**Kick-off: unarmed fixed-wing surveillance drone**

We build aircraft to order for single customers: coast guards, fire services, pipeline operators. Several now ask for an unmanned aeroplane that watches a long stretch of ground for a working day and comes home to a short runway. Each order differs in its equipment, so that must be easy to change. Plan on 24 aircraft a year.

**Flight**
- Payload 50 kg, including a steerable day and night camera. Take-off mass at most 230 kg.
- Dry mass with the camera fitted: 130 kg.
- 10 hours aloft with the camera as the only payload.
- Dash at 160 km/h, stall below 100 km/h at full mass.
- 3 g manoeuvres at full mass.
- The camera sees all round, from the horizon to straight down.

**Ground**
- Takes off and lands on its own wheels, on paved or rolled runways. Touchdown at 2 m/s sink, full mass.
- The brakes hold it at full throttle.
- Hangar space: 8.5 m span, 5 m length, 1.6 m height. Taken apart, no piece is longer than 3.3 m, to suit the customers' trailers.
- Two people rig it with hand tools.

**Interfaces**
- 28 V DC on board, to match customers' equipment.
- Extra equipment bolts to four M6 threads on a 240 x 200 mm rectangle.
- Pump petrol with two-stroke oil.

**Safety and environment**
- The engine can be stopped by a person beside the aircraft and by command from the ground, with the flight controls still powered.
- Rain, dust and spilled fuel are normal.

**Cost**
Parts and shop time, without cameras: 85,000 euros an aircraft at this volume. We can't spread expensive tooling over many aircraft.

Processes and suppliers are open.

## Design

**1. What sizes the aircraft**

- Manoeuvre: at 3 g and 230 kg each wing lifts 230 × 9.81 × 3 / 2 = 3.4 kN.
- Touchdown: ½ × 230 × 2² = 460 J. I size the gear for 2.5 m/s to keep a margin.
- Stall: 3.9 m² of wing with flaps, at an assumed lift coefficient of 1.6, gives √(2 × 2256 / (1.225 × 3.9 × 1.6)) = 24 m/s, or 87 km/h. A 7.4 m span gives that area.

**2. Engine behind, camera in front**

A nose engine would put propeller and exhaust ahead of the camera. I put the engine at the rear of a pod, with a pusher propeller. A single tail boom would have to pass an 840 mm propeller disc, so two booms run back from the wing, 675 mm either side of the middle. That leaves 675 − 420 − 40 = 215 mm between blade tip and boom. One tailplane joins the fin tops, above the wake. The booms are bought carbon tubes, 80 x 1.5 mm.

**3. Skins at 24 a year**

Carbon laminate would be lighter. It needs moulds and hand lay-up for every handed skin, which the cost aim won't carry. I use 6061-T4 sheet, pressed or rolled and bonded: 0.6 mm on the pod, 0.4 mm on wing and tail. Wing skins lie on 6 mm foam and close to a box on the spars. The cost is mass (see 9).

**4. A wing that comes apart**

A one-piece wing misses the trailer limit, so each side splits at 1650 mm.

- *Inner spar:* a 6061 box, 46 x 78 mm, with 10 mm flanges at the root. Root bending is 3.4 kN × 1.42 m = 4.8 kN m. Over 29.2 cm³ that is about 164 MPa, against a yield of about 240. A box 74 mm deep with 8 mm flanges would take it to 203 MPa and leave too little reserve (see 9).
- *Root:* both spars slide into a fork of two 6 mm 7075 plates. Two 12 mm shoulder screws a side, 125 mm apart, carry up to 4.8 / 0.125 + 3.4 = 42 kN at the outer one, or 186 MPa in double shear.
- *Outer spar:* an I-beam milled from 7075 bar. It plugs into the inner spar and one M6 screw locks it.

**5. A nose carried across the camera's hole**

The turret needs a 310 mm opening in the belly, just where the nose loads pass. The thin skin can't carry them round it. A strut on each side runs from the upper to the lower longeron. It is a 20 x 20 x 1.5 box, 769 mm between pins, and buckles at π² × 69,000 × 6,373 / 769² = 7.3 kN. The estimated load is 3.3 kN.

**6. Landing gear**

- *Main:* one 16 mm leaf of 7075 from wheel to wheel, with no damper. Two sprung legs would add pivots and dampers. It yields at 470 × 4,864 / 420 = 5.4 kN a wheel.
- *Nose:* a trailing fork on a gas-hydraulic strut that takes 120 J. Its estimated share is 67 J at 2 m/s and 104 J at 2.5 m/s.
- *Brakes:* 2 × 40 N m / 0.097 m = 825 N, against an estimated 660 N of standing thrust.

**7. Torque on each axis**

Dynamic pressure at 51 m/s is ½ × 1.225 × 51² = 1.6 kPa. Hinge moments assume a coefficient of 0.6 per radian.

| Axis | Needs | Has |
|---|---|---|
| Aileron, 20° | 1600 × 1.44 × 0.12² × 0.21 = 7 N m | 10 N m |
| Flap, 35° at 30 m/s | 2.7 N m | 10 N m |
| Elevator, 25° | 3.8 N m | 2 × 4 N m |
| Rudder, 25° | 2.3 N m | 4 N m |
| Nose steering, standing | 0.8 × 327 N × 0.022 m = 5.8 N m | 10 N m |
| Camera pan and tilt | 0.072 kg m² × 5.2 rad/s² = 0.4 N m | 1.25 N m |
| Propeller | 28 kW at 6500 rpm = 41 N m | the engine's 41 N m |
| Throttle | spring to be measured | 2 N m, 44 N at the arm |

Each surface turns in three bushed brackets. The steering post's lower bearing is rated 11 kN, and a hard landing pushes along the post with less than 4 kN. Drag at the wheel adds a side load on both of the post's bearings, which the drop test has to cover. Pan and tilt have gearless drives of one design, so there is no backlash and one set of parts serves twice.

**8. Fuel, power and stopping**

The tank holds about 0.332 × 0.256 × 0.797 m = 68 litres, less its rounded corners and hoops. A 1 litre sump under its rear end keeps the pick-up wet in a climb. A 1 kW generator and two lead batteries feed the 28 V bus. The stop button and the flight computer can each drop one relay, which cuts ignition, pump, fuel valve and throttle servo but not the servos of the flight controls. Port and starboard surfaces have separate fuses and data lines.

Cables pass above the tank, out through the ribs and back inside the booms, with plugs at the joints. Fuel hoses between tank and pump are 8 x 12 mm. Brake hoses follow the main leaf.

**Making**

- Pressed or rolled sheet: skins, covers, lands, control surfaces.
- Laser-cut plate: plywood frames and ribs; aluminium trays; 7075 for the fork, gear frame and rear frame.
- Sawn and drilled sections: longerons, struts, rear spars. The inner spars are also milled.
- Turned: hubs, bearing housings, camera drives, boom plugs.
- Printed PA12: nose cap, wing and tail tips, fairings, camera ball. These are curved pieces in small numbers, and printing needs no tools.
- Rotation-moulded PA6: tank and sump.
- Welded steel tube: engine mount.
- Bought: engine, propeller, ten servos, cameras, avionics, bearings, tyres, brakes.

**Assembly and service**

1. Thread the spar, gear and rear frames on the longerons and slide in the tank from behind. Close the wing's fork and add the frames ahead of it.
2. Add nose bay, trays, struts, firewall and engine.
3. Bond on the pod halves.
4. Hang the turret and the main gear from below.
5. Fit batteries, nose and cowls.
6. Push in the wings. Fit the root screws through the deck cover's opening.
7. Bolt on propeller, booms with fins, then the tailplane. Close the covers.

The turret leaves through the belly on four screws. Sump, hoses and valves come out through a belly hatch. The tank itself is built in and can't be changed.

**9. Check against the brief**

- Payload 50 kg at 230 kg: to be tested. The mass fits by trading fuel, but 42 kg more at the turret moves the dry centre of mass forward by an estimated 80 mm, so the elevator's reserve must be worked out before release and the trim proved in flight.
- Dry mass 130 kg: missed. The estimate is 147 kg, to be weighed. With full payload, and the 3 kg of nose ballast out, that leaves 44 kg of fuel, about 60 litres. Carbon skins would break the cost aim (see 3), so I ask the buyer: will 147 kg, plus any balance weights, do if take-off stays at 230 kg?
- 10 hours: to be tested. It needs a burn below about 6.5 l/h.
- Dash 160 km/h and stall below 100 km/h: to be tested.
- 3 g: to be tested by static load. By hand calculation the inner spar's root reaches 164 MPa of about 240. Aircraft practice asks for 1.5 times the load before failure: 1.5 × 4,800 / 29.2 = 247 MPa, where 6061-T6 is sure of 260. A box 74 mm deep with 8 mm flanges would reach 305 MPa. Further out, where the flanges are milled thinner, the reserve is as thin: 720 mm from the middle, with the lift spread as an ellipse, it is 1.5 × 3,180 / 19.5 = 245 MPa. Both pass by under a tenth on an assumed lift, so its real spread must be worked out before release, and the flanges thickened if need be.
- Touchdown at 2 m/s: to be tested by drop, once the load on a wheel is worked out against the leaf's 5.4 kN. A landing on one wheel loads the leaf and gear frames hardest.
- Brakes at full throttle: to be tested at full mass, likely missed when nearly empty. Their torque gives 825 N against an estimated 660 N, but a nearly empty aircraft may slide even on dry tarmac, which grips at about 0.7. Thrust 0.86 m up, over a 1.56 m wheelbase, shifts 660 × 0.86 / 1.56 = 364 N to the unbraked nose wheel, so the main tyres need at least 660 / (147 × 9.81 − 364) = 0.61. The nose wheel's load at rest adds to that: 135 N brings it to 0.7, and the steering counts on 327 N (see 7). So I ask the buyer: will a tether do? It isn't in the model yet: two webbing slings, each rated for 5 kN, laid round the main legs clear of the brake hoses and led aft, low under the propeller, to a ground anchor. A light aircraft wears it for every full-throttle run, and so does any aircraft on wet or loose ground. It goes on and comes off only with the engine stopped.
- Camera view: missed in narrow sectors. The camera pans endlessly and tilts from 10° up to past straight down. The nose and its leg mask the view ahead, and the main legs mask it at about 140° each side. No cheap change clears them, so I ask the buyer: is it enough to turn the aircraft?
- Paved or rolled runways: to be tested, once the take-off and landing runs are worked out.
- Pump petrol with two-stroke oil: not shown. The engine is a two-stroke petrol motor, but its maker must confirm the grade.
- Hangar: met, at 7.40 m span (limit 8.5), 4.51 m length (5) and 1.39 m height (1.6).
- Trailer: met. The longest piece is the pod, 2.93 m of the 3.3 allowed, with the propeller off.
- Rigging by two people, and changing equipment: to be tested.
- 28 V and the 240 x 200 mm M6 pattern: met, by a 28 V regulator and four rivet nuts at ±120 and ±100 mm.
- Engine stop: met by the circuit, to be tested before each delivery. The button is on the pod's starboard side, 150 mm ahead of the wing and 1.4 m ahead of the propeller. On the cowl it would be only 350 mm from the propeller, and a hand could meet the blades.
- Rain, dust, fuel: to be tested. The ball has a gasket, and metal skins resist petrol and oil.
- 85,000 euros: not costed. Parts and shop hours must be priced before release. Sheet skins, identical fins, the shared camera drive and the single-leaf gear serve it.

Weak spots that stay open:

- The tank has no baffles. At half fuel a steep climb moves the centre of mass by an estimated 28 mm. If the trim, worked out with that shift, leaves no reserve, the tank needs baffles.
- The ailerons, elevator and rudders have no balance weights, so a ground vibration test comes before fast flight. Unless its results rule out flutter well past dash speed, they must get weights.
- With the camera alone, four steel plates in the nose trim the aircraft. They come out as payload goes in.

Open points, not yet in the model that follows:

- Its release waits for the elevator's reserve, the lift's real spread and the costs to be worked out (see 9), for any tank baffles or thicker flanges that these call for, for any balance weights, whose mass and place have to be worked out from the vibration test, and for the buyer's three answers.

design.py (build123d, millimetres) builds the pieces and their assembly, and ends with product, the parts list, where each made piece names the folder of its shop programs. Its other words: bodies: what moves as one, the first standing still; joins: how the copies of a body hold; joints: a tree, each at 0 in the pose drawn; stops: copies that meet at the end of a range; loops: pins that close a linkage; followers: pushed along until they touch; rolls: how it runs on the floor; cables: drawn only; order: each copy with the way it comes from, and how far; show: about six seconds of the product at work; along: threaded on before the wire is fixed; carries: the load of its use; yearly: how many are made in a year; spec: the ratings, loads, sizes and flows of such a product; drives: what moves each axis; tools: tool points with their payload; tolerances: datums, sizes and fits that matter, by piece. Part 1 of 8:

FILE: design.py
"""X forward, y to port, z up; the origin lies on the floor under the main axle."""

import functools
import math
from bisect import bisect
from collections import defaultdict, namedtuple

from build123d import *


GLUE = 0.1  # bond line
RAW_FIT = 0.4  # across a piece that is bonded into the bore of a drawn tube
SEAM = 1  # gap between two panels
BORE_R = 0.4  # in the corners of an extruded section
LOW = (Align.CENTER, Align.CENTER, Align.MIN)
HIGH = (Align.CENTER, Align.CENTER, Align.MAX)
SIDES = {"Port": 1, "Starboard": -1}
CLEAR = {3: 3.4, 4: 4.5, 5: 5.5, 6: 6.6, 8: 9, 10: 10.2}  # holes for screws
CLINCH_HOLE, STANDOFF_D, RIVET_NUT_HOLE, TEE_NUT_HOLE = 5.4, 4.2, {4: 6, 6: 9}, {4: 5.5, 8: 10}  # for M4 clinch nuts, M3 clinch standoffs, rivet nuts and tee nuts
PITCH = {3: 0.5, 4: 0.7, 5: 0.8, 6: 1, 8: 1.25, 10: 1.5}

# Pod: x, half width, keel, crown
POD = [(-830, 146, 830, 990), (-790, 152, 752, 985), (-750, 159, 684, 980), (-700, 168, 614, 974), (-640, 179, 550, 969), (-550, 192, 478, 970), (-450, 202, 430, 974),
       (-350, 207, 406, 966), (-200, 210, 396, 945), (0, 210, 386, 917), (350, 210, 370, 874), (700, 209, 355, 823), (1000, 202, 342, 777), (1250, 187, 332, 723),
       (1450, 166, 325, 659), (1650, 136, 319, 572), (1800, 106, 315, 486), (1940, 72, 312, 392)]
POD_WALL = 0.6
LAND_WALL = 0.8  # strip that the covers are screwed to
LAND_OUT = POD_WALL + GLUE
LAND_IN = LAND_OUT + LAND_WALL
NOSE_WALL, FLANGE_IN = LAND_IN, LAND_OUT + 2  # the nose cap; the depth of the flanges of scoop and mast step
NOSE_LAND = (NOSE_WALL + GLUE, NOSE_WALL + GLUE + LAND_WALL)  # depths of the strap under the nose's seam
LAND_WIDE, RING_WIDE = 20, 30  # to each side of a seam, and ahead of the cowl's seam
CHINE, SHOULDER = 52, 58  # reach of the lower and the upper corner
DEADRISE, CROWN, TUMBLEHOME, RIDGE = 0.055, 0.13, 0.055, 22  # slopes of belly, deck and sides; the rounding on keel and crown
COWL_X, NOSE_X, NOSE_ROUND, NOSE_TIP = -370, 1660, 1840, 1924  # the seams round the pod; where the nose rounds off and ends
CORNER = 11  # of covers and their openings
HATCH = [(648, 1100), (648, 662), (880, 530), (1562, 494), (1574, 556), (1574, 1100)]  # outlines of the covers from the side
SADDLE = [(-270, 838), (-270, 712), (-30, 687), (175, 678), (502, 712), (462, 800), (462, 1100), (40, 1100), (40, 864)]
DECK = [(-440, 1100), (-440, 838), SADDLE[0], SADDLE[-1], SADDLE[-2]]
COWL_SILL = 690  # the edge under the silencers leaves the engine room to sink and roll on its isolators
COWL = [(-320, 300), (-320, 860), (-584, 899), (-592, COWL_SILL), (-725, COWL_SILL), (-770, 778), (-830, 778), (-830, 300)]
COWL_CAP = [COWL[1], (-320, 1100), (-535, 1100), (-535, 892)]
COWL_END = -790
COVER_EDGE = 10  # screws from a cover's edge
VENT_AT, VENT_D = (707, 759), 38  # air outlet in the hatch
SCOOP = (1085, 574, 130, 48, 16)  # sunk air inlet in the hatch: x, z, length, height, depth
WINDOW_X, WINDOW_D = 1335, 104  # aerial window in the hatch
HATCH_PANEL, PANEL_LAP, PANEL_RIDGE, OVERLAY = (892, 1209, 108), 30, 10, (-1.6, -0.15)  # rear, front and half width of the panel over the avionics; how far it laps its openings, and half the ridge between them; depths of what lies on the skin

# Wing, in its chord frame: x from the main spar, y from the middle of the aircraft, z from the chord plane
SPAR_X, SPAR_Z = 235, 776  # where the chord plane meets the main spar in the middle of the aircraft
INCIDENCE, DIHEDRAL = 3.5, 0.95
ROOT_Y, BREAK_Y, TIP_Y, HALF_SPAN = 400, 1650, 3500, 3700
ROOT_NOSE, TIP_NOSE, ROOT_CHORD, TIP_CHORD = 187, 129, 650, 404
THICK, CAMBER, EDGE = 0.155, 0.04, 3.6  # section, and its trailing edge
SKIN = 0.4  # of wing, tail and control surfaces; the outer wing's box has a torsional stiffness of 28 kN m2 at its middle
CORE, CORE_LAND, CORE_RAMP = 6, 2, 36  # the foam under the wing's skins; its lands beside a spar, and the ramps up to them
NOSE_STRIP, STRIP_DEPTH = SKIN, 20  # laps the seam of two skins inside a leading edge
STUB_Y = {1: 118, -1: 176}  # where the upper and the lower skin of the root fairing begin
STUB_NOTCH = (30, 52)  # inside the pod, the upper skin's rear corner is cut away over the longeron
FLAP_CHORD, FLAP_R, HINGE_Z, LIP = 120, 19, 13, 6  # of flaps and ailerons
FLAP_Y, AILERON_Y = (730, BREAK_Y), (2050, TIP_Y)
FLAP_LINK_Y, AILERON_LINK_Y = 1100, 2797
TIP = [(TIP_Y, 0, 0, 0), (3550, 12, -2, 2), (3595, 38, -2, 10), (3635, 88, 4, 26), (3668, 175, 22, 45), (3690, 285, 46, 60), (HALF_SPAN, 370, 64, 67)]  # y, the nose's retreat, droop of nose and of tail

# Booms and tail
BOOM_Y, BOOM_Z, BOOM_RISE = 675, 822, 1.45  # z over the main axle; degrees toward the tail
BOOM_D, BOOM_WALL, BOOM_X = 80, 1.5, (-2019, 190)  # carbon tube, 37 kN m2 in bending
FIN = [(690, -2123, -2448, 39), (850, -2044, -2442, 48), (895, -2052, -2440, 48), (1345, -2105, -2422, 42)]  # z, nose, tail, thickness
FIN_Z, FIN_FOOT = (722, 1324), (700, 714)  # the skins' ends; the lower edge at nose and hinge
SLEEVE = [(-2000, 40), (-2050, 40), (-2100, 38.5), (-2145, 33), (-2190, 24), (-2235, 10)]  # x and radius of the boom's blend into the fin
RUDDER_X, RUDDER_LINK_Z, RUDDER_TOP, RUDDER_HEEL = -2339, 988, 1318, 743
TAIL_X, TAIL_Z, TAIL_CHORD, TAIL_THICK = -2102, 1349, 305, 42  # the tailplane's nose
TAIL_Y, TAIL_TIP = 628, [(795, 0, 1), (824, 4, 0.97), (850, 18, 0.86), (868, 48, 0.62), (876, 90, 0.25)]  # y, the nose's retreat, share of the thickness
ELEVATOR_CHORD, ELEVATOR_R, ELEVATOR_LINK_Y, TAIL_LIP = 85, 11.5, 410, 4

# Landing gear
TRACK, TYRE_D, TYRE_W, RIM_D = 1080, 194, 60, 106
NOSE_AXLE, NOSE_TYRE_D, NOSE_TYRE_W = 1558, 122, 40
POST_X, POST_D, KNEE = 1565, 40, (1640, 197)
BOW_T, BOW_TOP, BOW_FOOT_Y, BOW_R, BOW_WIDE = 16, 378, 489, 234, (96, 58)
BOW_MIDDLE = (114, 150)  # width and half length under the belly, where it stays below yield at 230 kg and a sink of 2.5 m/s

# Camera ball, propeller, mast
BALL_X, BALL_Z, BALL_D, BALL_PAN, BALL_TILT = 660, 322, 302, -94, 15
PROP_Z, PROP_D, PROP_ANGLE = 860, 840, 42
MAST = [(824, 685, 62, 30), (1318, 709, 38, 18)]  # z, x, length and width of foot and top
PROBE_Z, PROBE_TIP = 424, 2068


def along(origin, direction, x_dir=None):
    """A place whose z axis points that way."""
    return Location(Plane(origin, x_dir=x_dir, z_dir=direction))


def between(a, b, share):
    return a + (b - a) * share


def spaced(a, b, count):
    return [between(a, b, k / (count - 1)) for k in range(count)]


def curve(points):
    return Edge.make_spline(points, parameters=list(range(len(points))))


def closed(*runs):
    """A wire of splines through each run of points, with straight lines from run to run."""
    lines = [Edge.make_line(a[-1], b[0]) for a, b in zip(runs, [*runs[1:], runs[0]])]
    return Wire([*(curve(run) for run in runs if len(run) > 1), *lines])


def rounded(points, radius):
    """A polygon with round corners."""
    area = sum(a[0] * b[1] - b[0] * a[1] for a, b in zip(points, [*points[1:], points[0]]))
    face = Face(Wire.make_polygon(points if area > 0 else points[::-1]))
    return face.fillet_2d(radius, face.vertices()) if radius else face


def grown(points, by):
    """A polygon with each side moved outward."""
    turn = math.copysign(1, sum(a[0] * b[1] - b[0] * a[1] for a, b in zip(points, [*points[1:], points[0]])))
    out = []
    for a, b, c in zip([points[-1], *points], points, [*points[1:], points[0]]):
        m, n = (Vector(q[1] - p[1], p[0] - q[0]).normalized() * turn for p, q in ((a, b), (b, c)))
        shift = (m + n) * (by / (1 + m.dot(n)))
        out.append((b[0] + shift.X, b[1] + shift.Y))
    return out


def prism(outline, y0, y1):
    """An outline in x and z, drawn from y0 to y1."""
    return Solid.extrude(Plane.XZ.offset(-y0) * outline.faces()[0], (0, y1 - y0, 0))


def upright(plan, reach=100):
    """An outline in x and y, drawn that far up and down."""
    return Pos(0, 0, -reach) * Solid.extrude(plan.faces()[0], (0, 0, 2 * reach))


def mirrored(part, side):
    return part if side > 0 else part.mirror(Plane.XZ)


def slab(x0, x1, y0, y1, z0, z1):
    return Solid.make_box(x1 - x0, y1 - y0, z1 - z0, Plane((x0, y0, z0)))


def peg(place, d, z0, z1):
    """A cylinder along the z of a place."""
    return place * Solid.make_cylinder(d / 2, z1 - z0, Plane.XY.offset(z0))


def ring_of(d, count, start=0):
    """Points on a bolt circle."""
    return [(d / 2 * math.cos(a), d / 2 * math.sin(a)) for a in (math.radians(start + 360 * k / count) for k in range(count))]


def both_ways(x, y):
    return [(a * x, b * y) for a in (1, -1) for b in (1, -1)]


def square(x0, x1, y0, y1, radius=0):
    return rounded([(x0, y0), (x1, y0), (x1, y1), (x0, y1)], radius)


def disc(centre, d):
    return Face(Wire.make_circle(d / 2, Plane((*centre, 0))))


def belted(*circles):
    """The outline round circles (x, y, radius) that are listed anticlockwise, as a belt runs round pulleys."""
    runs = []
    for (x0, y0, r0), (x1, y1, r1) in zip(circles, [*circles[1:], circles[0]]):
        angle = math.atan2(y1 - y0, x1 - x0) - math.acos((r0 - r1) / math.hypot(x1 - x0, y1 - y0))
        out = Vector(math.cos(angle), math.sin(angle))
        runs.append(Edge.make_line(Vector(x0, y0) + out * r0, Vector(x1, y1) + out * r1))
    return Face(Wire([*runs, *(Edge.make_tangent_arc(a @ 1, a % 1, b @ 0) for a, b in zip(runs, [*runs[1:], runs[0]]))]))


def turned(outside, inside=()):
    """A round piece from (diameter, z) points along its outside and its bore, both with z rising."""
    ends = [(0, outside[-1][1]), (0, outside[0][1])]
    with BuildPart() as piece:
        with BuildSketch(Plane.XZ):
            add(rounded([(d / 2, z) for d, z in [*outside, *(inside[::-1] or ends)]], 0))
        revolve(axis=Axis.Z)
    return piece.part


def tube(d, bore, z0, z1):
    return turned([(d, z0), (d, z1)], [(bore, z0), (bore, z1)])


def flat_piece(outline, thickness, holes=(), cut_outs=()):
    """A plate about z = 0, with round holes (centre, diameter) and cut-outs."""
    with BuildPart() as plate:
        with BuildSketch():
            add(outline)
            for cut_out in cut_outs:
                add(cut_out, mode=Mode.SUBTRACT)
            for centre, d in holes:
                with Locations(tuple(centre)):
                    Circle(d / 2, mode=Mode.SUBTRACT)
        extrude(amount=thickness / 2, both=True)
    return plate.part


def box_bar(section, z0, z1, holes=(), round_corners=False):
    """Box section along z, with cross holes (place, diameter) right through."""
    w, h, wall = section
    with BuildPart() as bar:
        with BuildSketch(Plane.XY.offset(z0)):
            add(square(-w / 2, w / 2, -h / 2, h / 2, (wall + BORE_R) * round_corners))
            add(square(wall - w / 2, w / 2 - wall, wall - h / 2, h / 2 - wall, BORE_R * round_corners), mode=Mode.SUBTRACT)
        extrude(amount=z1 - z0)
        for place, d in holes:
            add(peg(place, d, -max(w, h), max(w, h)), mode=Mode.SUBTRACT)
    return bar.part


@functools.cache
def pod_bends():
    """Second derivatives of the fair lines through the pod's rows."""
    xs, n = [row[0] for row in POD], len(POD)
    steps, columns = [b - a for a, b in zip(xs, xs[1:])], []
    for column in (1, 2, 3):
        slopes = [(b[column] - a[column]) / h for a, b, h in zip(POD, POD[1:], steps)]
        carry, bends = [0] * n, [0] * n
        for i in range(1, n - 1):
            pivot = 2 * (steps[i - 1] + steps[i]) - steps[i - 1] * carry[i - 1]
            carry[i], bends[i] = steps[i] / pivot, (6 * (slopes[i] - slopes[i - 1]) - steps[i - 1] * bends[i - 1]) / pivot
        for i in range(n - 2, 0, -1):
            bends[i] -= carry[i] * bends[i + 1]
        columns.append(bends)
    return columns


@functools.cache
def pod_polygon(x):
    """The control polygon of the port half of the pod's section, keel to crown."""
    i = min(max(bisect([row[0] for row in POD], x) - 1, 0), len(POD) - 2)
    h = POD[i + 1][0] - POD[i][0]
    t = (x - POD[i][0]) / h
    half, keel, crown = (between(POD[i][c + 1], POD[i + 1][c + 1], t) - h * h * t * (1 - t) * ((2 - t) * b[i] + (1 + t) * b[i + 1]) / 6 for c, b in enumerate(pod_bends()))
    size = math.tanh((crown - keel) / 260)
    low, high, top = CHINE * size, SHOULDER * size, half - TUMBLEHOME * (crown - keel)
    z0, z1 = keel + DEADRISE * half, crown - CROWN * top
    return [(0, keel), (RIDGE, keel + DEADRISE * RIDGE), (max(half - low, 1.5 * RIDGE), z0 - 0.3 * DEADRISE * low - 1), (half, z0 + 2), (half + 1, z0 + low), (between(half, top, 0.35), (z0 + z1) / 2),
            (top + 5, z1 - high), (top, z1), (max(top - high, 1.5 * RIDGE), between(crown, z1, 0.45)), (RIDGE, crown - DEADRISE * RIDGE), (0, crown + 1)]


def pod_surface(x, u):
    """u runs from the keel (0) up the port side to the crown (10) and down the starboard side."""
    polygon, k = pod_polygon(x), math.floor(u)
    t, y, z = u - k, 0, 0
    for i, weight in enumerate(((1 - t) ** 3, 3 * t**3 - 6 * t * t + 4, 1 + 3 * t * (1 + t - t * t), t**3), k - 1):
        p = polygon[10 - abs(i % 20 - 10)]
        y, z = y + weight / 6 * p[0] * (1 if i % 20 < 10 else -1), z + weight / 6 * p[1]
    return y, z


def pod_normal(x, u):
    (y0, z0), (y1, z1), (ya, za), (yb, zb) = pod_surface(x, u - 0.01), pod_surface(x, u + 0.01), pod_surface(x - 0.5, u), pod_surface(x + 0.5, u)
    dy, dz = y1 - y0, z1 - z0
    normal = (dy * (zb - za) - dz * (yb - ya), dz, -dy)
    return [c / math.hypot(*normal) for c in normal]


def pod_point(x, u, depth=0):
    """The point of the section at x that lies depth under the pod's surface."""
    (y, z), (nx, ny, nz) = pod_surface(x, u), pod_normal(x, u)
    return Vector(x, y - ny * depth / (1 - nx * nx), z - nz * depth / (1 - nx * nx))


def pod_line(x, depth, u0=0, u1=10):
    return [pod_point(x, u, depth) for u in spaced(u0, u1, max(round((u1 - u0) * 2), 4) + 1)]


def pod_stations(x0, x1):
    """A long run begins behind the place where the keel sweeps up toward the engine, and its stations stand closer there."""
    run = lambda a, b, step, least: spaced(a, b, max(round((b - a) / step), least))
    if x0 < -300 and x1 > 300:
        return [-500, -470, -440, -410, -380, -350, -320, -288, -252, -212, -168, -118, *run(-62, x1, 60, 2)]
    return run(x0, x1, 30 if x1 < 0 else 65, 5)


def pod_shell(x0, x1, outer, inner, u0=-1, u1=11):
    """The wall between two depths."""
    return Solid.make_loft([closed(pod_line(x, outer, u0, u1), pod_line(x, inner, u0, u1)[::-1]) for x in pod_stations(x0, x1)])


def pod_u(x, value, axis, u0, u1):
    """Where between u0 and u1 the section at x has that y (axis 0) or z (axis 1)."""
    rising = pod_surface(x, u1)[axis] > pod_surface(x, u0)[axis]
    for _ in range(30):
        u = (u0 + u1) / 2
        u0, u1 = (u, u1) if (pod_surface(x, u)[axis] < value) == rising else (u0, u)
    return u


def on_pod(x, u):
    return along((x, *pod_surface(x, u)), pod_normal(x, u), Vector(0, 1, 0).cross(Vector(pod_normal(x, u))) if abs(u % 10 - 5) > 3 else Vector(0, 0, 1).cross(Vector(pod_normal(x, u))))


def spots(side=(), deck=(), belly=()):
    """(x, u) on the port half, from x and z on its side, and from x and y on deck and belly."""
    return [(x, pod_u(x, value, *search)) for points, search in ((side, (1, 2, 8)), (deck, (0, 7, 13)), (belly, (0, -3, 3))) for x, value in points]


def on_side(x, z, side=1):
    return on_pod(x, side * spots([(x, z)])[0][1])


def on_deck(x, y=0):
    return on_pod(*spots(deck=[(x, y)])[0])


def on_belly(x, y=0):
    return on_pod(*spots(belly=[(x, y)])[0])


def foil(nose, chord, thick, camber, edge, s, face, depth=0):
    """(x, z) of a four-digit section at the share s of its chord, on the upper (1) or lower (-1) face, depth under the surface."""

    def point(r):
        t = r * r
        half = 5 * thick * (0.2969 * r + math.copysign(1, r) * (-0.126 * t - 0.3516 * t * t + 0.2843 * t**3 - 0.1036 * t**4)) + edge / 2 * r * abs(r)
        return nose - chord * t, half + camber * ((0.8 * t - t * t) / 0.16 if t < 0.4 else (0.2 + 0.8 * t - t * t) / 0.36)

    r = face * math.sqrt(s)
    (x, z), (x0, z0), (x1, z1) = point(r), point(r - 1e-4), point(r + 1e-4)
    run = math.hypot(x1 - x0, z1 - z0)
    return x - depth * (z1 - z0) / run, z + depth * (x1 - x0) / run


def foil_line(section, depth=0, r0=-1, r1=1, count=41):
    """Points round a section: r is the root of the chord's share, negative on the lower face."""
    return [foil(*section, r * r, math.copysign(1, r), depth) for r in spaced(r0, r1, count)]


def wing_section(y):
    share = (y - ROOT_Y) / (TIP_Y - ROOT_Y)
    chord = between(ROOT_CHORD, TIP_CHORD, share)
    return between(ROOT_NOSE, TIP_NOSE, share), chord, THICK * chord, CAMBER * chord, EDGE


def root_section(y):
    return wing_section(ROOT_Y)


def tail_section(y):
    return 0, TAIL_CHORD, TAIL_THICK, 0, 2


def fin_section(z):
    i = min(max(bisect([row[0] for row in FIN], z) - 1, 0), len(FIN) - 2)
    _, nose, tail, thick = (between(a, b, (z - FIN[i][0]) / (FIN[i + 1][0] - FIN[i][0])) for a, b in zip(FIN[i], FIN[i + 1]))
    return nose, nose - tail, thick, 0, 2


def span_loft(wire_at, ys):
    """Straight from each section to the next."""
    return Solid.make_loft([wire_at(y) for y in (ys if len(ys) > 2 else spaced(*ys, 4))], ruled=len(ys) > 2)


def foil_shell(section, ys, face, outer, inner, reach=1):
    """The wall of one face between two depths."""
    run = lambda y, depth: [Vector(x, y, z) for x, z in foil_line(section(y), depth, -0.06 * face, reach * face, 27)]
    return span_loft(lambda y: closed(run(y, outer), run(y, inner)[::-1]), ys)


def foil_body(section, ys, depth=0, reach=1):
    """The whole section, depth under its surface, from the nose to that root of the chord's share."""
    return Solid.make_loft([closed([Vector(x, y, z) for x, z in foil_line(section(y), depth, -reach, reach)]) for y in ys], ruled=True)


def foil_z(section, x, face, depth=0):
    """The height at x of one face, depth under the surface."""
    s = (section[0] - x) / section[1]
    return foil(*section, s + (foil(*section, s, face, depth)[0] - x) / section[1], face, depth)[1]


def on_foil(section, x, y, face=1):
    """A place on the surface, with z along its normal."""
    at = lambda x, y: Vector(x, y, foil(*section(y), (section(y)[0] - x) / section(y)[1], face)[1])
    normal = (at(x + 0.5, y) - at(x - 0.5, y)).cross(at(x, y + 0.5) - at(x, y - 0.5)) * face
    return along(at(x, y), normal, at(x + 0.5, y) - at(x - 0.5, y))


LEVEL = Rot(0, INCIDENCE, 0)  # the spars stand upright in the chord frame


def wing_frame(side, dihedral=DIHEDRAL):
    return Pos(SPAR_X, 0, SPAR_Z) * Rot(side * dihedral, 0, 0) * LEVEL.inverse()


STUB_RISE = Pos(0, 0, ROOT_Y * math.tan(math.radians(DIHEDRAL)))
STUB_FRAME = STUB_RISE * wing_frame(1, 0)
TAIL_FRAME = Pos(TAIL_X, 0, TAIL_Z)


def fin_frame(side):
    """The fin's y is the aircraft's z, and its upper face looks to starboard."""
    return Pos(0, side * BOOM_Y, 0) * Rot(90, 0, 0)


FORWARD = along((0, 0, 0), (1, 0, 0), (0, 1, 0))  # z forward, x to port, y up
SPANWISE = along((0, 0, 0), (0, 1, 0), (1, 0, 0))  # z to port, x forward
UPRIGHT = Rot(90, 0, 0)  # a side view: x forward, y up
FLIP = Rot(180, 0, 0)


def boom_frame(side, roll=DIHEDRAL):
    """z runs forward along the boom, y is up."""
    return Pos(0, side * BOOM_Y, BOOM_Z) * Rot(0, BOOM_RISE, 0) * Rot(side * roll, 0, 0) * FORWARD


# ---------------------------------------------------------------- Pod skin
HALF_GAP = 0.15  # each half stays this far from the middle plane
POD_SCREW = 4
HATCH_SCREWS = spots([(658, 769), (660, 672), (735, 625), (808, 585), (849, 561), (884, 540), *((x, between(530, 494, (x - 880) / 682) + COVER_EDGE) for x in (995, 1092, 1162, 1235, 1312, 1379, 1441, 1499, 1546)), (1563, 568)],
                     [(658, 123), (1564, 78), (1564, 14)])
BEND_SCREWS = spots([(50, 878)])
SADDLE_SCREWS = spots([(-258, 790), (-256, 722), (-40, 698), (70, 693), (190, 690), (310, 702), (400, 712), (487, 721), (466, 766), (452, 800)]) + BEND_SCREWS
DECK_SCREWS = spots([(COWL_X + LAND_WIDE, 915), (-340, 848), (-262, 849), (-178, 856), (-100, 863), (-17, 869)], [(30, 30)])
COWL_SCREWS = spots([(COWL_X - COVER_EDGE, z) for z in (700, 770, 858)], belly=[(COWL_X - COVER_EDGE, y) for y in (70, 150)])
COWL_CAP_SCREWS, COWL_LAND_SCREWS, COWL_KEEL_SCREWS = spots([(COWL_X - COVER_EDGE, 915)]), spots([(-491, 908), (-416, 891)]), spots(belly=[(-700, 10), (-600, 10)])
NOSE_SCREWS = spots([(NOSE_X + COVER_EDGE, z) for z in (349, 375, 432, 554)])
RING_SCREWS = spots([*((COWL_X + LAND_WIDE, z) for z in (510, 570, 630)), (646, 650)])  # through the pod's halves into their lands
NOSE_RING_SCREWS = spots([(NOSE_X - COVER_EDGE, z) for z in spaced(406, 517, 4)])
CLIP_SCREWS = spots([(309, 425), (559, 417), (712, 424), (896, 410), (1278, 417), (1278, 475)])
HATCH_CLIPS, DECK_CLIPS = spots(deck=[(750, 90), (840, 90), (1475, 80), (1525, 80)]), spots(deck=[(-175, -19)])
STIFFENER_X, STIFFENER_Y, STIFFENER = (1256, 1480), 118, (12, 9)  # first and last screw of the row on each shoulder of the hatch; the strip under it, by width and depth
STIFFENER_SCREWS = spots(deck=[(x, STIFFENER_Y) for x in spaced(*STIFFENER_X, 5)])
PANEL_SCREWS = spots(deck=[(x, HATCH_PANEL[2] - 12) for x in spaced(HATCH_PANEL[0] + 14, HATCH_PANEL[1] - 14, 4)])
SCOOP_SCREWS = spots([*((1003, z) for z in spaced(556, 600, 3)), *((x, 626) for x in spaced(1022, 1142, 6)), *((1168, z) for z in spaced(556, 652, 5))])
CROWN_SCREWS = spots(deck=[(272, 26)])
TAPPING_HOLE, PILOT_HOLE = 3.2, 2.3
BALL_OPENING, POST_OPENING, SPACER_OPENING = 310, 48, 19
GEAR_BOLTS = [(x, 120) for x in (-63.5, 63.5)]
STOP_SWITCH, STOP_SWITCH_HOLE = (575, 640), 12.5  # to starboard, ahead of the wing and far from the propeller
MASTER_SWITCH, MASTER_SWITCH_HOLE = (1330, 440), 22.5  # to port
FILLER_X, FILLER_D, BEACON_X, GPS_X, STUB_AERIAL_X, THROTTLE_SERVO_X = 405, 108, -338, 160, 985, -470
BRAKE_OUTLET, SCUPPER_OUTLET, OUTLET_HOLE = (-25, 160), (435, 140), 6.6  # the brakes' hoses and the filler's drain leave through the belly
FUEL_HATCH, FUEL_HATCH_LAP = (-318, -102, 112), 18  # rear, front and half width of the opening under sump and fuel valve; how far its hatch laps the skin
FUEL_HATCH_SCREWS = spots(belly=[*((x, y) for x in (FUEL_HATCH[0] - COVER_EDGE, FUEL_HATCH[1] + COVER_EDGE) for y in (45, 110)), *((x, FUEL_HATCH[2] + COVER_EDGE) for x in spaced(*FUEL_HATCH[:2], 4)[1:3])])
SCUPPER_D = 70  # the well round the filler's cap
STEM, PUCK = 24, (76, 18)  # openings for aerials on the middle seam; the aerial under the window


def cover_screws(points, sides=(1, -1)):
    return [on_pod(x, side * u) for side in sides for x, u in points]


def bore(places, d, depth=14):
    """Holes square to a skin."""
    return [place * Solid.make_cylinder(d / 2, 2 * depth, Plane.XY.offset(-depth)) for place in places]


def cover_outline(points):
    return rounded(grown(points, -SEAM / 2), CORNER)


def pod_outline():
    rear, front = COWL_X - 70, NOSE_X + 70
    return cover_outline([(rear, 200), (front, 200), (front, 1100), *HATCH[::-1], *SADDLE[6::-1], DECK[1]])


def land_outline():
    (hatch_out, hatch_in), (saddle_out, saddle_in) = ((grown(cover, LAND_WIDE), grown(cover, -LAND_WIDE)) for cover in (HATCH, SADDLE))
    deck_in, rear, ring, bridge = grown(DECK, -LAND_WIDE), COWL_X - 70, COWL_X + RING_WIDE, 760
    nose, sill = NOSE_X - LAND_WIDE, 470
    return rounded([(rear, 200), (ring, 200), (ring, DECK[1][1] - LAND_WIDE), (saddle_out[0][0], DECK[1][1] - LAND_WIDE), *saddle_out[1:5], (502, bridge), (hatch_out[1][0], bridge), *hatch_out[1:3], (nose, sill), (nose, 200),
                    (nose + 90, 200), (nose + 90, hatch_in[-1][1]), *hatch_in[::-1],
                    *saddle_in[6::-1], saddle_in[8], saddle_in[7], *deck_in[:1:-1], (ring, deck_in[1][1]), (ring, 925), (LAND_WIDE + COWL_X, 945), (LAND_WIDE + COWL_X, 1080), (rear, 1080)], CORNER)


def wing_window():
    """The opening for the wing in a saddle panel, which is relieved round the trailing edge."""
    side_view = lambda x, z: Vector(*list((STUB_FRAME * Pos(x, 0, z)).position)[::2])
    points = [side_view(x, z) for x, z in foil_line(root_section(0), -GLUE, -0.975, 0.975)]
    tail, up = side_view(ROOT_NOSE - ROOT_CHORD, 0), Vector(0, 3)
    return Face(Wire([curve(points), Edge.make_line(points[-1], tail + up), Edge.make_three_point_arc(tail + up, tail - Vector(up.Y, 0), tail - up), Edge.make_line(tail - up, points[0])]))


BELLY_OPENINGS = [((BALL_X, 0), BALL_OPENING), ((POST_X, 0), POST_OPENING), ((STUB_AERIAL_X, 0), STEM), *((at, SPACER_OPENING) for at in GEAR_BOLTS)]
SADDLE_OPENINGS = [((FILLER_X, 0), SCUPPER_D + 8), ((GPS_X, 0), STEM)]
THROTTLE_OPENING = 66


def openings(rounds, z0, z1):
    return [peg(Pos(*centre), d, z0, z1) for centre, d in rounds]


def panel_trim(outline, x0, x1, y0=HALF_GAP):
    """What a panel keeps of the pod's wall: its outline from the side, between two stations."""
    return prism(outline & square(x0, x1, 0, 1200), y0, 300)


POD_SPAN, LAND_SPAN = (COWL_X + SEAM / 2, NOSE_X - SEAM / 2), (COWL_X - LAND_WIDE, NOSE_X - SEAM / 2)
NOSE_LAND_SPAN = (NOSE_X - LAND_WIDE, NOSE_X + LAND_WIDE)
SADDLE_SPAN, COWL_SPAN = (SADDLE[0][0], SADDLE[4][0]), (COWL_END, COWL_X - SEAM / 2)
HATCH_SPAN, DECK_SPAN = (HATCH[0][0], HATCH[-1][0]), (COWL_X + SEAM / 2, DECK[-1][0])
COWL_CAP_SPAN = (COWL_CAP[-1][0], COWL_SPAN[1])
OVER_THE_TOP = (4, 16)  # the run of u under hatch, deck cover and cowl cap


def panel_wall(span, outer=0, inner=POD_WALL, run=(-1, 11)):
    return pod_shell(span[0] - 12, span[1] + 12, outer, inner, *run)


def screw_holes(points, sides=(1,), d=CLEAR[POD_SCREW]):
    return [(place, d) for place in cover_screws(points, sides)]


def bores(holes):
    return [bore([place], d)[0] for place, d in holes]


def half_holes(side):
    to_port = [(on_side(*MASTER_SWITCH), MASTER_SWITCH_HOLE), (on_belly(*SCUPPER_OUTLET), OUTLET_HOLE)]
    return screw_holes(CLIP_SCREWS + RING_SCREWS + NOSE_RING_SCREWS + FUEL_HATCH_SCREWS) + [(on_belly(*BRAKE_OUTLET), OUTLET_HOLE)] + to_port * (side > 0) + [(on_side(*STOP_SWITCH), STOP_SWITCH_HOLE)] * (side < 0)


def fuel_opening(by=0):
    rear, front, half = FUEL_HATCH
    return square(rear - by, front + by, -half - by, half + by, CORNER + by)


def make_pod_half(side):
    with BuildPart() as half:
        add(panel_wall(POD_SPAN))
        add(panel_trim(pod_outline(), *POD_SPAN), mode=Mode.INTERSECT)
        add([*openings(BELLY_OPENINGS, 300, 420), Solid.extrude(fuel_opening(), (0, 0, 440))], mode=Mode.SUBTRACT)
        add(bores(half_holes(side)), mode=Mode.SUBTRACT)
    return mirrored(half.part, side)


LAND_SCREWS = HATCH_SCREWS + SADDLE_SCREWS + DECK_SCREWS + COWL_SCREWS + COWL_CAP_SCREWS + RING_SCREWS


def make_land(side):
    with BuildPart() as land:
        add(panel_wall(LAND_SPAN, LAND_OUT, LAND_IN))
        add(panel_trim(land_outline(), *LAND_SPAN), mode=Mode.INTERSECT)
        add(bores(screw_holes(LAND_SCREWS + NOSE_RING_SCREWS)), mode=Mode.SUBTRACT)
    return mirrored(land.part, side)


def make_nose_land(side):
    """A strap inside the land's front end, on which the nose cap sits."""
    with BuildPart() as land:
        add(panel_wall(NOSE_LAND_SPAN, *NOSE_LAND))
        add(slab(*NOSE_LAND_SPAN, HALF_GAP, 300, 0, 1200), mode=Mode.INTERSECT)
        add(bores(screw_holes(NOSE_SCREWS + NOSE_RING_SCREWS)), mode=Mode.SUBTRACT)
    return mirrored(land.part, side)


SADDLE_SEAM = spots([(34, 866)], [(77, 176), (122, 161), (153, 138), (187, 118), (225, 120), (282, 130), (354, 139), (414, 142), (468, 142)])
SEAM_GROOVE = (6, 0.15)  # the seam over the wing is a coined groove of this diameter and depth


def saddle_seam(count):
    """Places on the groove's axis: z forward, x out of the skin."""
    size, depth = SEAM_GROOVE
    plan = Edge.make_spline([Vector(x, 40 * u) for x, u in SADDLE_SEAM])
    axis = [on_pod(p.X, p.Y / 40) * Pos(0, 0, size / 2 - depth) for p in plan.positions(spaced(0, 1, count))]
    return [along(place.position, (1, 0, 0), (0, *tuple(Plane(place).z_dir)[1:])) for place in axis]


def saddle_groove():
    arc = Edge.make_circle(SEAM_GROOVE[0] / 2, start_angle=125, end_angle=235)
    return Solid.make_loft([place * Wire([arc, Edge.make_line(arc @ 1, arc @ 0)]) for place in saddle_seam(20)])


def make_saddle_panel(side):
    with BuildPart() as panel:
        add(panel_wall(SADDLE_SPAN, run=(4, 11)))
        add(panel_trim(cover_outline(SADDLE), *SADDLE_SPAN), mode=Mode.INTERSECT)
        add([prism(wing_window(), 60, 300), *openings(SADDLE_OPENINGS, 800, 1000)], mode=Mode.SUBTRACT)
        add(bores(screw_holes(SADDLE_SCREWS + CROWN_SCREWS)), mode=Mode.SUBTRACT)
        add(saddle_groove(), mode=Mode.SUBTRACT)
    return mirrored(panel.part, side)


def cowl_holes(side):
    return screw_holes(COWL_SCREWS + COWL_KEEL_SCREWS * (side < 0))


def make_cowl(side):
    with BuildPart() as cowl:
        add(panel_wall(COWL_SPAN))
        add(panel_trim(cover_outline(COWL), *COWL_SPAN), mode=Mode.INTERSECT)
        add(bores(cowl_holes(side)), mode=Mode.SUBTRACT)
    return mirrored(cowl.part, side)


def cowl_cap_holes():
    return [*screw_holes(COWL_CAP_SCREWS + COWL_LAND_SCREWS, (1, -1)), (on_deck(THROTTLE_SERVO_X), THROTTLE_OPENING)]


def make_cowl_cap():
    with BuildPart() as cap:
        add(panel_wall(COWL_CAP_SPAN, run=OVER_THE_TOP))
        add(panel_trim(cover_outline(COWL_CAP), *COWL_CAP_SPAN, -300), mode=Mode.INTERSECT)
        add(bores(cowl_cap_holes()), mode=Mode.SUBTRACT)
    return cap.part


COWL_LAND_SPAN = (COWL_CAP_SPAN[0] + 5, LAND_SPAN[0] - 2)


def cowl_land_outline():
    (x0, z0), (x1, z1), (rear, front) = *COWL[1:3], COWL_LAND_SPAN
    seam = lambda x, up: (x, between(z0, z1, (x - x0) / (x1 - x0)) + up)
    return rounded([seam(rear, -14), seam(front, -14), seam(front, 32), seam(rear, 32)], 5)


def make_cowl_land(side):
    # bonded inside a cowl half, under the cap's edge
    with BuildPart() as land:
        add(panel_wall(COWL_LAND_SPAN, LAND_OUT, LAND_IN, (4, 9)))
        add(prism(cowl_land_outline(), 100, 300), mode=Mode.INTERSECT)
        add(bores(screw_holes(COWL_LAND_SCREWS)), mode=Mode.SUBTRACT)
    return mirrored(land.part, side)


STRIP_HALF = 20
SEAM_STRIPS = {"Rear keel strip": ((FUEL_HATCH[1] + 2, BALL_X - BALL_OPENING / 2 - 2), STRIP_HALF, 0, []),
               "Front keel strip": ((BALL_X + BALL_OPENING / 2 + 3, POST_X - POST_OPENING / 2 - 3), STRIP_HALF, 0, [(on_belly(STUB_AERIAL_X), STEM + 1)]),
               "Cowl keel strip": ((-730, -570), STRIP_HALF, 0, screw_holes(COWL_KEEL_SCREWS, [-1])),
               "Crown strip": ((225, 320), 2 * STRIP_HALF, 10, screw_holes(CROWN_SCREWS, (1, -1)))}  # span, half width, u of the middle, holes


def make_seam_strip(name):
    """Ties two halves together, inside their seam."""
    span, half, u, holes = SEAM_STRIPS[name]
    with BuildPart() as strip:
        add(panel_wall(span, LAND_OUT, LAND_IN, (u - 2, u + 2)))
        add(slab(*span, -half, half, 0, 1200), mode=Mode.INTERSECT)
        for hole in bores(holes):
            add(hole, mode=Mode.SUBTRACT)
    return strip.part


MAST_FRAME = Pos(MAST[0][1], 0, MAST[0][0]) * Rot(0, math.degrees(math.atan2(MAST[1][1] - MAST[0][1], MAST[1][0] - MAST[0][0])), 0)
MAST_STEM, MAST_STEM_Z, AERIAL_D = (18, 4.5), (-42, 60), 8  # the tube that carries the mast through the hatch


def hatch_holes():
    rounds = [(on_deck(WINDOW_X), PUCK[0] + 4), (MAST_FRAME * Pos(0, 0, 3), MAST_STEM[0] + 1)]
    return screw_holes(HATCH_SCREWS + HATCH_CLIPS + PANEL_SCREWS, (1, -1)) + screw_holes(SCOOP_SCREWS, [-1], TAPPING_HOLE) + screw_holes(STIFFENER_SCREWS, (1, -1), TAPPING_HOLE) + rounds


def panel_plan():
    rear, front, half = HATCH_PANEL
    return square(rear, front, -half, half, CORNER)


def panel_openings():
    """The hatch's ridge runs on between them."""
    rear, front, half = HATCH_PANEL
    return [square(rear + PANEL_LAP, front - PANEL_LAP, *sorted((side * PANEL_RIDGE, side * (half - PANEL_LAP))), 2 * CORNER) for side in (1, -1)]


def scoop_outline(by=0):
    x, z, length, height, _ = SCOOP
    return square(x - length / 2 - by, x + length / 2 + by, z - height / 2 - by, z + height / 2 + by, CORNER + by)


def make_hatch():
    with BuildPart() as hatch:
        add(panel_wall(HATCH_SPAN, run=OVER_THE_TOP))
        add(panel_trim(cover_outline(HATCH), *HATCH_SPAN, -300), mode=Mode.INTERSECT)
        with BuildSketch(Plane.XZ):
            add(scoop_outline())
            with Locations(VENT_AT):
                Circle(VENT_D / 2)
        extrude(amount=300, mode=Mode.SUBTRACT)
        add([*bores(hatch_holes()), *(Solid.extrude(plan, (0, 0, 900)) for plan in panel_openings())], mode=Mode.SUBTRACT)
    return hatch.part


def make_hatch_stiffener(side):
    (width, depth), span = STIFFENER, (STIFFENER_X[0] - STIFFENER[0], STIFFENER_X[1] + STIFFENER[0])
    with BuildPart() as stiffener:
        add(panel_wall(span, LAND_OUT, depth, (6, 9)))
        add(slab(*span, STIFFENER_Y - 0.75 * width, STIFFENER_Y + width / 2, 0, 1200), mode=Mode.INTERSECT)
        add(bores(screw_holes(STIFFENER_SCREWS, d=PILOT_HOLE)), mode=Mode.SUBTRACT)
    return mirrored(stiffener.part, side)


def make_hatch_panel():
    with BuildPart() as panel:
        add(panel_wall(HATCH_PANEL[:2], *OVERLAY, (7, 13)))
        add(Solid.extrude(panel_plan(), (0, 0, 900)), mode=Mode.INTERSECT)
        add(bores(screw_holes(PANEL_SCREWS, (1, -1))), mode=Mode.SUBTRACT)
    return panel.part


def deck_holes():
    return [*screw_holes(DECK_SCREWS, (1, -1)), *screw_holes(DECK_CLIPS), (on_deck(BEACON_X), 16)]


def make_deck_cover():
    with BuildPart() as cover:
        add(panel_wall(DECK_SPAN, run=OVER_THE_TOP))
        add(panel_trim(cover_outline(DECK), *DECK_SPAN, -300), mode=Mode.INTERSECT)
        add(bores(deck_holes()), mode=Mode.SUBTRACT)
    return cover.part


SCOOP_FLANGE = [(995, 548), (1176, 548), (1176, 660), (1160, 660), (1150, 634), (995, 634)]


def make_air_scoop():
    """A ramp behind the hatch's inlet, open at its deep end, on a flange with bosses for its screws."""
    x, z, length, _, depth = SCOOP
    wall_at = lambda x: -pod_surface(x, pod_u(x, z, 1, 2, 8))[0]
    rear, front = x - length / 2, x + length / 2
    ramp = lambda by: [(rear - 9, -260), (front + 9, -260), (front + 9, wall_at(front) + 4 + by), (rear - 9, wall_at(rear) + 4 + depth + by)]
    with BuildPart() as scoop:
        add(prism(scoop_outline(4), -215, -100))
        with BuildSketch():
            add(rounded(ramp(4), 0))
        extrude(amount=800, mode=Mode.INTERSECT)
        add(pod_shell(rear - 40, front + 40, 0, FLANGE_IN, -6.5, -4.5) & prism(rounded(SCOOP_FLANGE, 4), -260, -100))
        add([peg(place, 7, -11, -1) for place in cover_screws(SCOOP_SCREWS, [-1])])
        add(bores(screw_holes(SCOOP_SCREWS, [-1], PILOT_HOLE)), mode=Mode.SUBTRACT)
        add(prism(scoop_outline(), -260, -100) & Solid.extrude(rounded(ramp(2), 0), (0, 0, 800)), mode=Mode.SUBTRACT)
        add(slab(rear - 9, rear + 9, wall_at(rear) + 7, wall_at(rear) + depth + 3, z - 12, z + 12), mode=Mode.SUBTRACT)
        add(pod_shell(rear - 50, front + 50, -60, LAND_OUT, -7, -4), mode=Mode.SUBTRACT)
    return scoop.part


PUCK_SEAT = on_deck(WINDOW_X) * Pos(0, 0, -5)


def make_aerial_window():
    """Its boss reaches through the hatch and carries the backup radio's aerial."""
    with BuildPart() as window:
        add(pod_shell(WINDOW_X - 80, WINDOW_X + 80, *OVERLAY, 7.5, 12.5))
        add(peg(on_deck(WINDOW_X), WINDOW_D, -30, 10), mode=Mode.INTERSECT)
        add(peg(PUCK_SEAT, PUCK[0], 0, 15) - pod_shell(WINDOW_X - 70, WINDOW_X + 70, -30, sum(OVERLAY) / 2, 8, 12))
    return window.part


# On the nose's flush panel stand the camera's brow, a straight ramp and the probe's boss: x, half width, bottom, top
NOSE_BROW = [(1702, 48, 494, 531), (1740, 50, 494, 531), (1775, 46, 496, 531), (1800, 38, 497, 529), (1820, 29, 498, 524), (1836, 19, 500, 517), (1845, 8, 504, 513)]
NOSE_RAMP = [(1756, 54, 494, 522), (1796, 56, 466, 521), (1838, 52, 436, 506), (1876, 40, 404, 472), (1908, 20, 392, 443)]
PROBE_BOSS = [(1872, 25, 386, 454), (1906, 20, 382, 445), (1932, 9.5, 414.5, 433.5)]
RIDGE_ROOM = [(1744, 22, 470, 527), (1782, 24, 440, 527), (1808, 19, 430, 522), (1814, 24, 420, 490), (1848, 22, 400, 484), (1880, 14, 390, 458)]
LAMP_POD = [(1725, 10, 318, 330), (1770, 22, 294, 335), (1808, 25, 273, 335), (1826, 23, 276, 335)]
PILOT_CAMERA, LANDING_LAMP = (1838, 503, 18), (1826, 295, 30)  # x of the front, z, diameter
PROBE_D, PROBE_REAR = 12, 1840
NOSE_PANEL_X, NOSE_PANEL = 1800, [(-106, 62), (-36, 72), (48, 66), (98, 53), (134, 32), (154, 12)]  # its outline: along the deck from that station, and half width
NOSE_PANEL_SCREWS, NOSE_SEAT = [(-94, 55), (-40, 63), (2, 61), (48, 57), (94, 45)], (7, 2 * NOSE_WALL + 0.2)  # the seat's rim round the panel, and its depth
NOSE_SPOT_FACE = (6.5, 0.3)  # under the heads of the panel's screws
NOSE_GROOVE = (1684, 1761, 433)  # rear, front and z of the seam on the nose's sides


def nose_point(x, u, depth=0):
    """The pod's section is drawn in toward its middle where the nose rounds off."""
    middle = Vector(x, 0, (pod_surface(x, 0)[1] + pod_surface(x, 10)[1]) / 2)
    return middle + (pod_point(x, u, depth) - middle) * math.sqrt(1 - (max(x - NOSE_ROUND, 0) / (NOSE_TIP + 0.5 - NOSE_ROUND)) ** 2)


def nose_section(x, depth):
    port = [nose_point(x, u, depth) - Vector(max(x - NOSE_ROUND, 0) * depth / 40, 0, 0) for u in spaced(0, 10, 21)]
    return Wire([curve(port), curve([Vector(p.X, -p.Y, p.Z) for p in port[::-1]])])


def ridge(rows, ruled=False):
    return Solid.make_loft([Wire([Edge.make_ellipse(half, (top - bottom) / 2, Plane((x, 0, (top + bottom) / 2), (0, 1, 0), (1, 0, 0)))]) for x, half, bottom, top in rows], ruled)


def swelling(rows, shape):
    """Through sections of one shape, whose port half is given in shares of the half width and of the height."""
    outline = [*shape, *((-y, z) for y, z in shape[-2::-1])]
    return Solid.make_loft([closed([Vector(x, half * y, between(bottom, top, z)) for y, z in outline]) for x, half, bottom, top in rows])


NOSE_STATIONS = spaced(NOSE_X - 60, NOSE_ROUND, 11) + [NOSE_ROUND + (NOSE_TIP - NOSE_ROUND) * math.sin(math.radians(a)) for a in (22, 42, 60, 75, 90)]


def nose_body(depth):
    return Solid.make_loft([nose_section(x, depth) for x in NOSE_STATIONS])


NOSE_PANEL_FRAME = on_deck(NOSE_PANEL_X)


def nose_panel(by=0):
    """The room over and under the panel."""
    return NOSE_PANEL_FRAME * upright(rounded(grown([*NOSE_PANEL, *((x, -y) for x, y in NOSE_PANEL[::-1])], by), 8), 62)

def nose_panel_screws():
    """Each stands square to the nose, under its place in the panel's plan."""
    places = []
    for at in NOSE_PANEL_SCREWS:
        x, u = NOSE_PANEL_X, 9
        for _ in range(40):
            miss = Vector(*at) - (NOSE_PANEL_FRAME.inverse() * Pos(nose_point(x, u))).position
            x, u = x + 0.5 * miss.X, u - miss.Y / 90
        normal = (nose_point(x, u + 0.01) - nose_point(x, u - 0.01)).cross(nose_point(x + 0.5, u) - nose_point(x - 0.5, u))
        places += [along(*(Vector(v.X, side * v.Y, v.Z) for v in (nose_point(x, u), normal * math.copysign(1, normal.Z)))) for side in (1, -1)]
    return places


def make_nose_cap():
    rear, front, z = NOSE_GROOVE
    groove = panel_wall((rear, front), -2, 0.4, (4, 7)) & slab(rear, front, 0, 200, z - SEAM / 2, z + SEAM / 2)
    with BuildPart() as cap:
        add(nose_body(0))
        add(slab(NOSE_X + SEAM / 2, 2000, -200, 200, 200, 700), mode=Mode.INTERSECT)
        add(ridge(LAMP_POD))
        add(nose_body(NOSE_WALL) - nose_panel(NOSE_SEAT[0]), mode=Mode.SUBTRACT)
        add(nose_body(NOSE_SEAT[1]) & nose_panel(NOSE_SEAT[0] + 1), mode=Mode.SUBTRACT)
        add([peg(place, 7, -10, -1) for place in nose_panel_screws()])
        add(nose_panel() - nose_body(NOSE_WALL + GLUE), mode=Mode.SUBTRACT)
        add(NOSE_PANEL_FRAME * upright(square(-72, 84, -26, 26, 12), 30), mode=Mode.SUBTRACT)
        add([groove, mirrored(groove, -1), peg(Pos(0, 0, PROBE_Z) * FORWARD, PROBE_D + 2, 1800, 2000)], mode=Mode.SUBTRACT)
        add(peg(Pos(0, 0, LANDING_LAMP[1]) * FORWARD, LANDING_LAMP[2] + GLUE, LANDING_LAMP[0] - 20, 2000), mode=Mode.SUBTRACT)
        add(peg(along((LANDING_LAMP[0] - 14, 0, LANDING_LAMP[1] + 4), (-1, 0, 1)), 12, 0, 50), mode=Mode.SUBTRACT)
        add(bores(screw_holes(NOSE_SCREWS, (1, -1))) + bore(nose_panel_screws(), PILOT_HOLE, 11), mode=Mode.SUBTRACT)
    return cap.part


def make_nose_fairing():
    """The flush panel on the nose, which carries the pilot's camera and the probe."""
    with BuildPart() as fairing:
        add(nose_body(0) & nose_panel(-SEAM / 2))
        add(swelling(NOSE_RAMP, [(1, 0), (0.8, 0.36), (0.58, 0.72), (0.32, 0.94), (0, 1)]))
        add(swelling(NOSE_BROW, [(0.8, 0), (0.98, 0.2), (0.98, 0.55), (0.8, 0.85), (0.42, 0.98), (0, 1)]))
        add(ridge(PROBE_BOSS, ruled=True))
        add(nose_body(NOSE_WALL), mode=Mode.SUBTRACT)
        add(ridge(RIDGE_ROOM, ruled=True), mode=Mode.SUBTRACT)
        add([peg(Pos(0, 0, z) * FORWARD, d + GLUE, 1780, 2000) for z, d in ((PROBE_Z, PROBE_D), PILOT_CAMERA[1:])], mode=Mode.SUBTRACT)
        add(bore(nose_panel_screws(), TAPPING_HOLE, 5), mode=Mode.SUBTRACT)
        add([peg(place, NOSE_SPOT_FACE[0], -NOSE_SPOT_FACE[1], 3) for place in nose_panel_screws()], mode=Mode.SUBTRACT)
    return fairing.part


MAST_WALL, MAST_SPAN = 1.5, (16, MAST[1][0] - MAST[0][0] - 3)


def mast_body(z0, z1, depth=0):
    """The mast's taper along z, depth under its surface."""
    size = lambda z, k: between(MAST[0][k], MAST[1][k], z / MAST_SPAN[1]) / 2 - depth
    return Solid.make_loft([Wire([Edge.make_ellipse(size(z, 2), size(z, 3), Plane.XY.offset(z))]) for z in (z0, z1)], ruled=True)


def make_mast_half():
    with BuildPart() as half:
        add(mast_body(*MAST_SPAN))
        add(mast_body(MAST_SPAN[0] - 5, MAST_SPAN[1] + 5, MAST_WALL), mode=Mode.SUBTRACT)
        add(slab(-50, 50, HALF_GAP, 50, 0, 600), mode=Mode.INTERSECT)
    return half.part


def make_mast_foot():
    with BuildPart() as foot:
        add(mast_body(-12, MAST_SPAN[0] - GLUE, -1))
        add(mast_body(0, MAST_SPAN[0] + 50, MAST_WALL + GLUE))
        add(MAST_FRAME.inverse() * pod_shell(MAST[0][1] - 70, MAST[0][1] + 70, -0.15, 25, 8, 12), mode=Mode.SUBTRACT)
        add([peg(Location(), MAST_STEM[0] + 0.3, -20, MAST_STEM_Z[1]), peg(Location(), AERIAL_D + 0.3, 0, 100)], mode=Mode.SUBTRACT)
    return foot.part


def make_mast_stem():
    return tube(MAST_STEM[0], MAST_STEM[0] - 2 * MAST_STEM[1], *MAST_STEM_Z)


def make_mast_step():
    # a ribbed doubler under the hatch, with the socket for the mast's stem
    x, rear, front, half, foot = MAST[0][1], HATCH[0][0] + LAND_WIDE + 3, MAST[0][1] + 90, 110, MAST[0][0] + MAST_STEM_Z[0]
    plan = rounded([(rear, -half), (x + 14, -half), (front, -14), (front, 14), (x + 14, half), (rear, half)], 6)
    with BuildPart() as step:
        add(pod_shell(rear - 20, front + 20, LAND_OUT - 1, FLANGE_IN, 7.5, 12.5) & Solid.extrude(plan, (0, 0, 1000)))
        add(peg(MAST_FRAME, MAST_STEM[0] + 6, MAST_STEM_Z[0] + 2, 0))
        add([slab(x - 3, x + 1, 4 - half, half - 4, foot + 4, MAST[0][0]), slab(x, front - 4, -2, 2, foot + 4, MAST[0][0])])
        add([pod_shell(rear - 30, front + 30, -40, LAND_OUT, 7, 13), peg(MAST_FRAME, MAST_STEM[0] + 0.3, -60, 20)], mode=Mode.SUBTRACT)
    return step.part


def make_mast_cap():
    with BuildPart() as cap:
        add(mast_body(MAST_SPAN[1] + GLUE, MAST_SPAN[1] + 3))
        add(mast_body(MAST_SPAN[1] - 14, MAST_SPAN[1] + 1, MAST_WALL + GLUE))
        add(peg(Location(), AERIAL_D + 0.3, 0, MAST_SPAN[1] - 4), mode=Mode.SUBTRACT)
    return cap.part


# ---------------------------------------------------------------- Frames, tank and trays
MAIN_SPAR, MAIN_FLANGE = (46, 78, 4), 10
MAIN_SPAR_Z, ROOT_BOLTS = 23, (25, 150)
FORK_GAP, FORK_T = MAIN_SPAR[0] + 0.6, 6  # the spars slide in between the spar frame and its cheek
FRAMES = {"Firewall": (-370, 12), "Rear frame": (-76, 4), "Gear frame": (72, 4), "Spar frame": (SPAR_X - FORK_GAP / 2 - FORK_T, FORK_T), "Spar cheek": (SPAR_X + FORK_GAP / 2, FORK_T), "Tank frame": (470, 9), "Bay frame": (845, 9),
          "Battery frame": (1250, 9), "Steering frame": (1395, 9), "Nose frame": (1625, 9)}  # rear face, thickness
SHIELD_T = 0.4
LONGERON, LOWER_LONGERON = (20, 20, 1.5), (155, 442)  # section; y and z
UPPER_SECTION, UPPER_LONGERON = (20, 30, 2), (LOWER_LONGERON[0], 746)  # through closed holes in the fork, it takes the pitching torque of wing, boom and tail: 165 MPa at 500 N m
STRUT_PINS, STRUT_BOLT, STRUT_ENDS = ((505, UPPER_LONGERON[1]), (1222, 467)), 6, (24, 12)  # x and z; a strut braces each side of the turret's bay, from short of its upper pin to past its lower one
LUG_T, LUG_R, LUG_LENGTH, LUG_BOLT, FOOT_BOLTS = 2, 10, 58, 42, [(STRUT_PINS[1][0] + x, LOWER_LONGERON[1]) for x in (-17, 15)]
TANK_X, TANK_Z, TANK_HALF, TANK_R, TANK_WALL = (-338, 465), (457, 719), (178, 160), 18, 3
TANK_CORNERS = [(-TANK_HALF[0], TANK_Z[0]), (TANK_HALF[0], TANK_Z[0]), (TANK_HALF[1], TANK_Z[1]), (-TANK_HALF[1], TANK_Z[1])]
BEADS_X, BEAD, BUSHING = (-165, 75, 140, 275), (25, 5, 8), (3, 2, 0.16)  # half width at top and floor, and depth, of the hoops; wall, flange and squeeze of the fittings' seals
SENDER_X, PAD, PADS_X, END_PADS_Z, STOP_T = -250, (60, 20, 5), (-240, 0, 350), (515, 690), 20  # the stops keep an air gap behind the tank
TANK_GAP, EDGE_TRIM = 2, (160, 2.3, 6)  # round the tank in its frames; length, thickness and legs of the rubber that carries it there
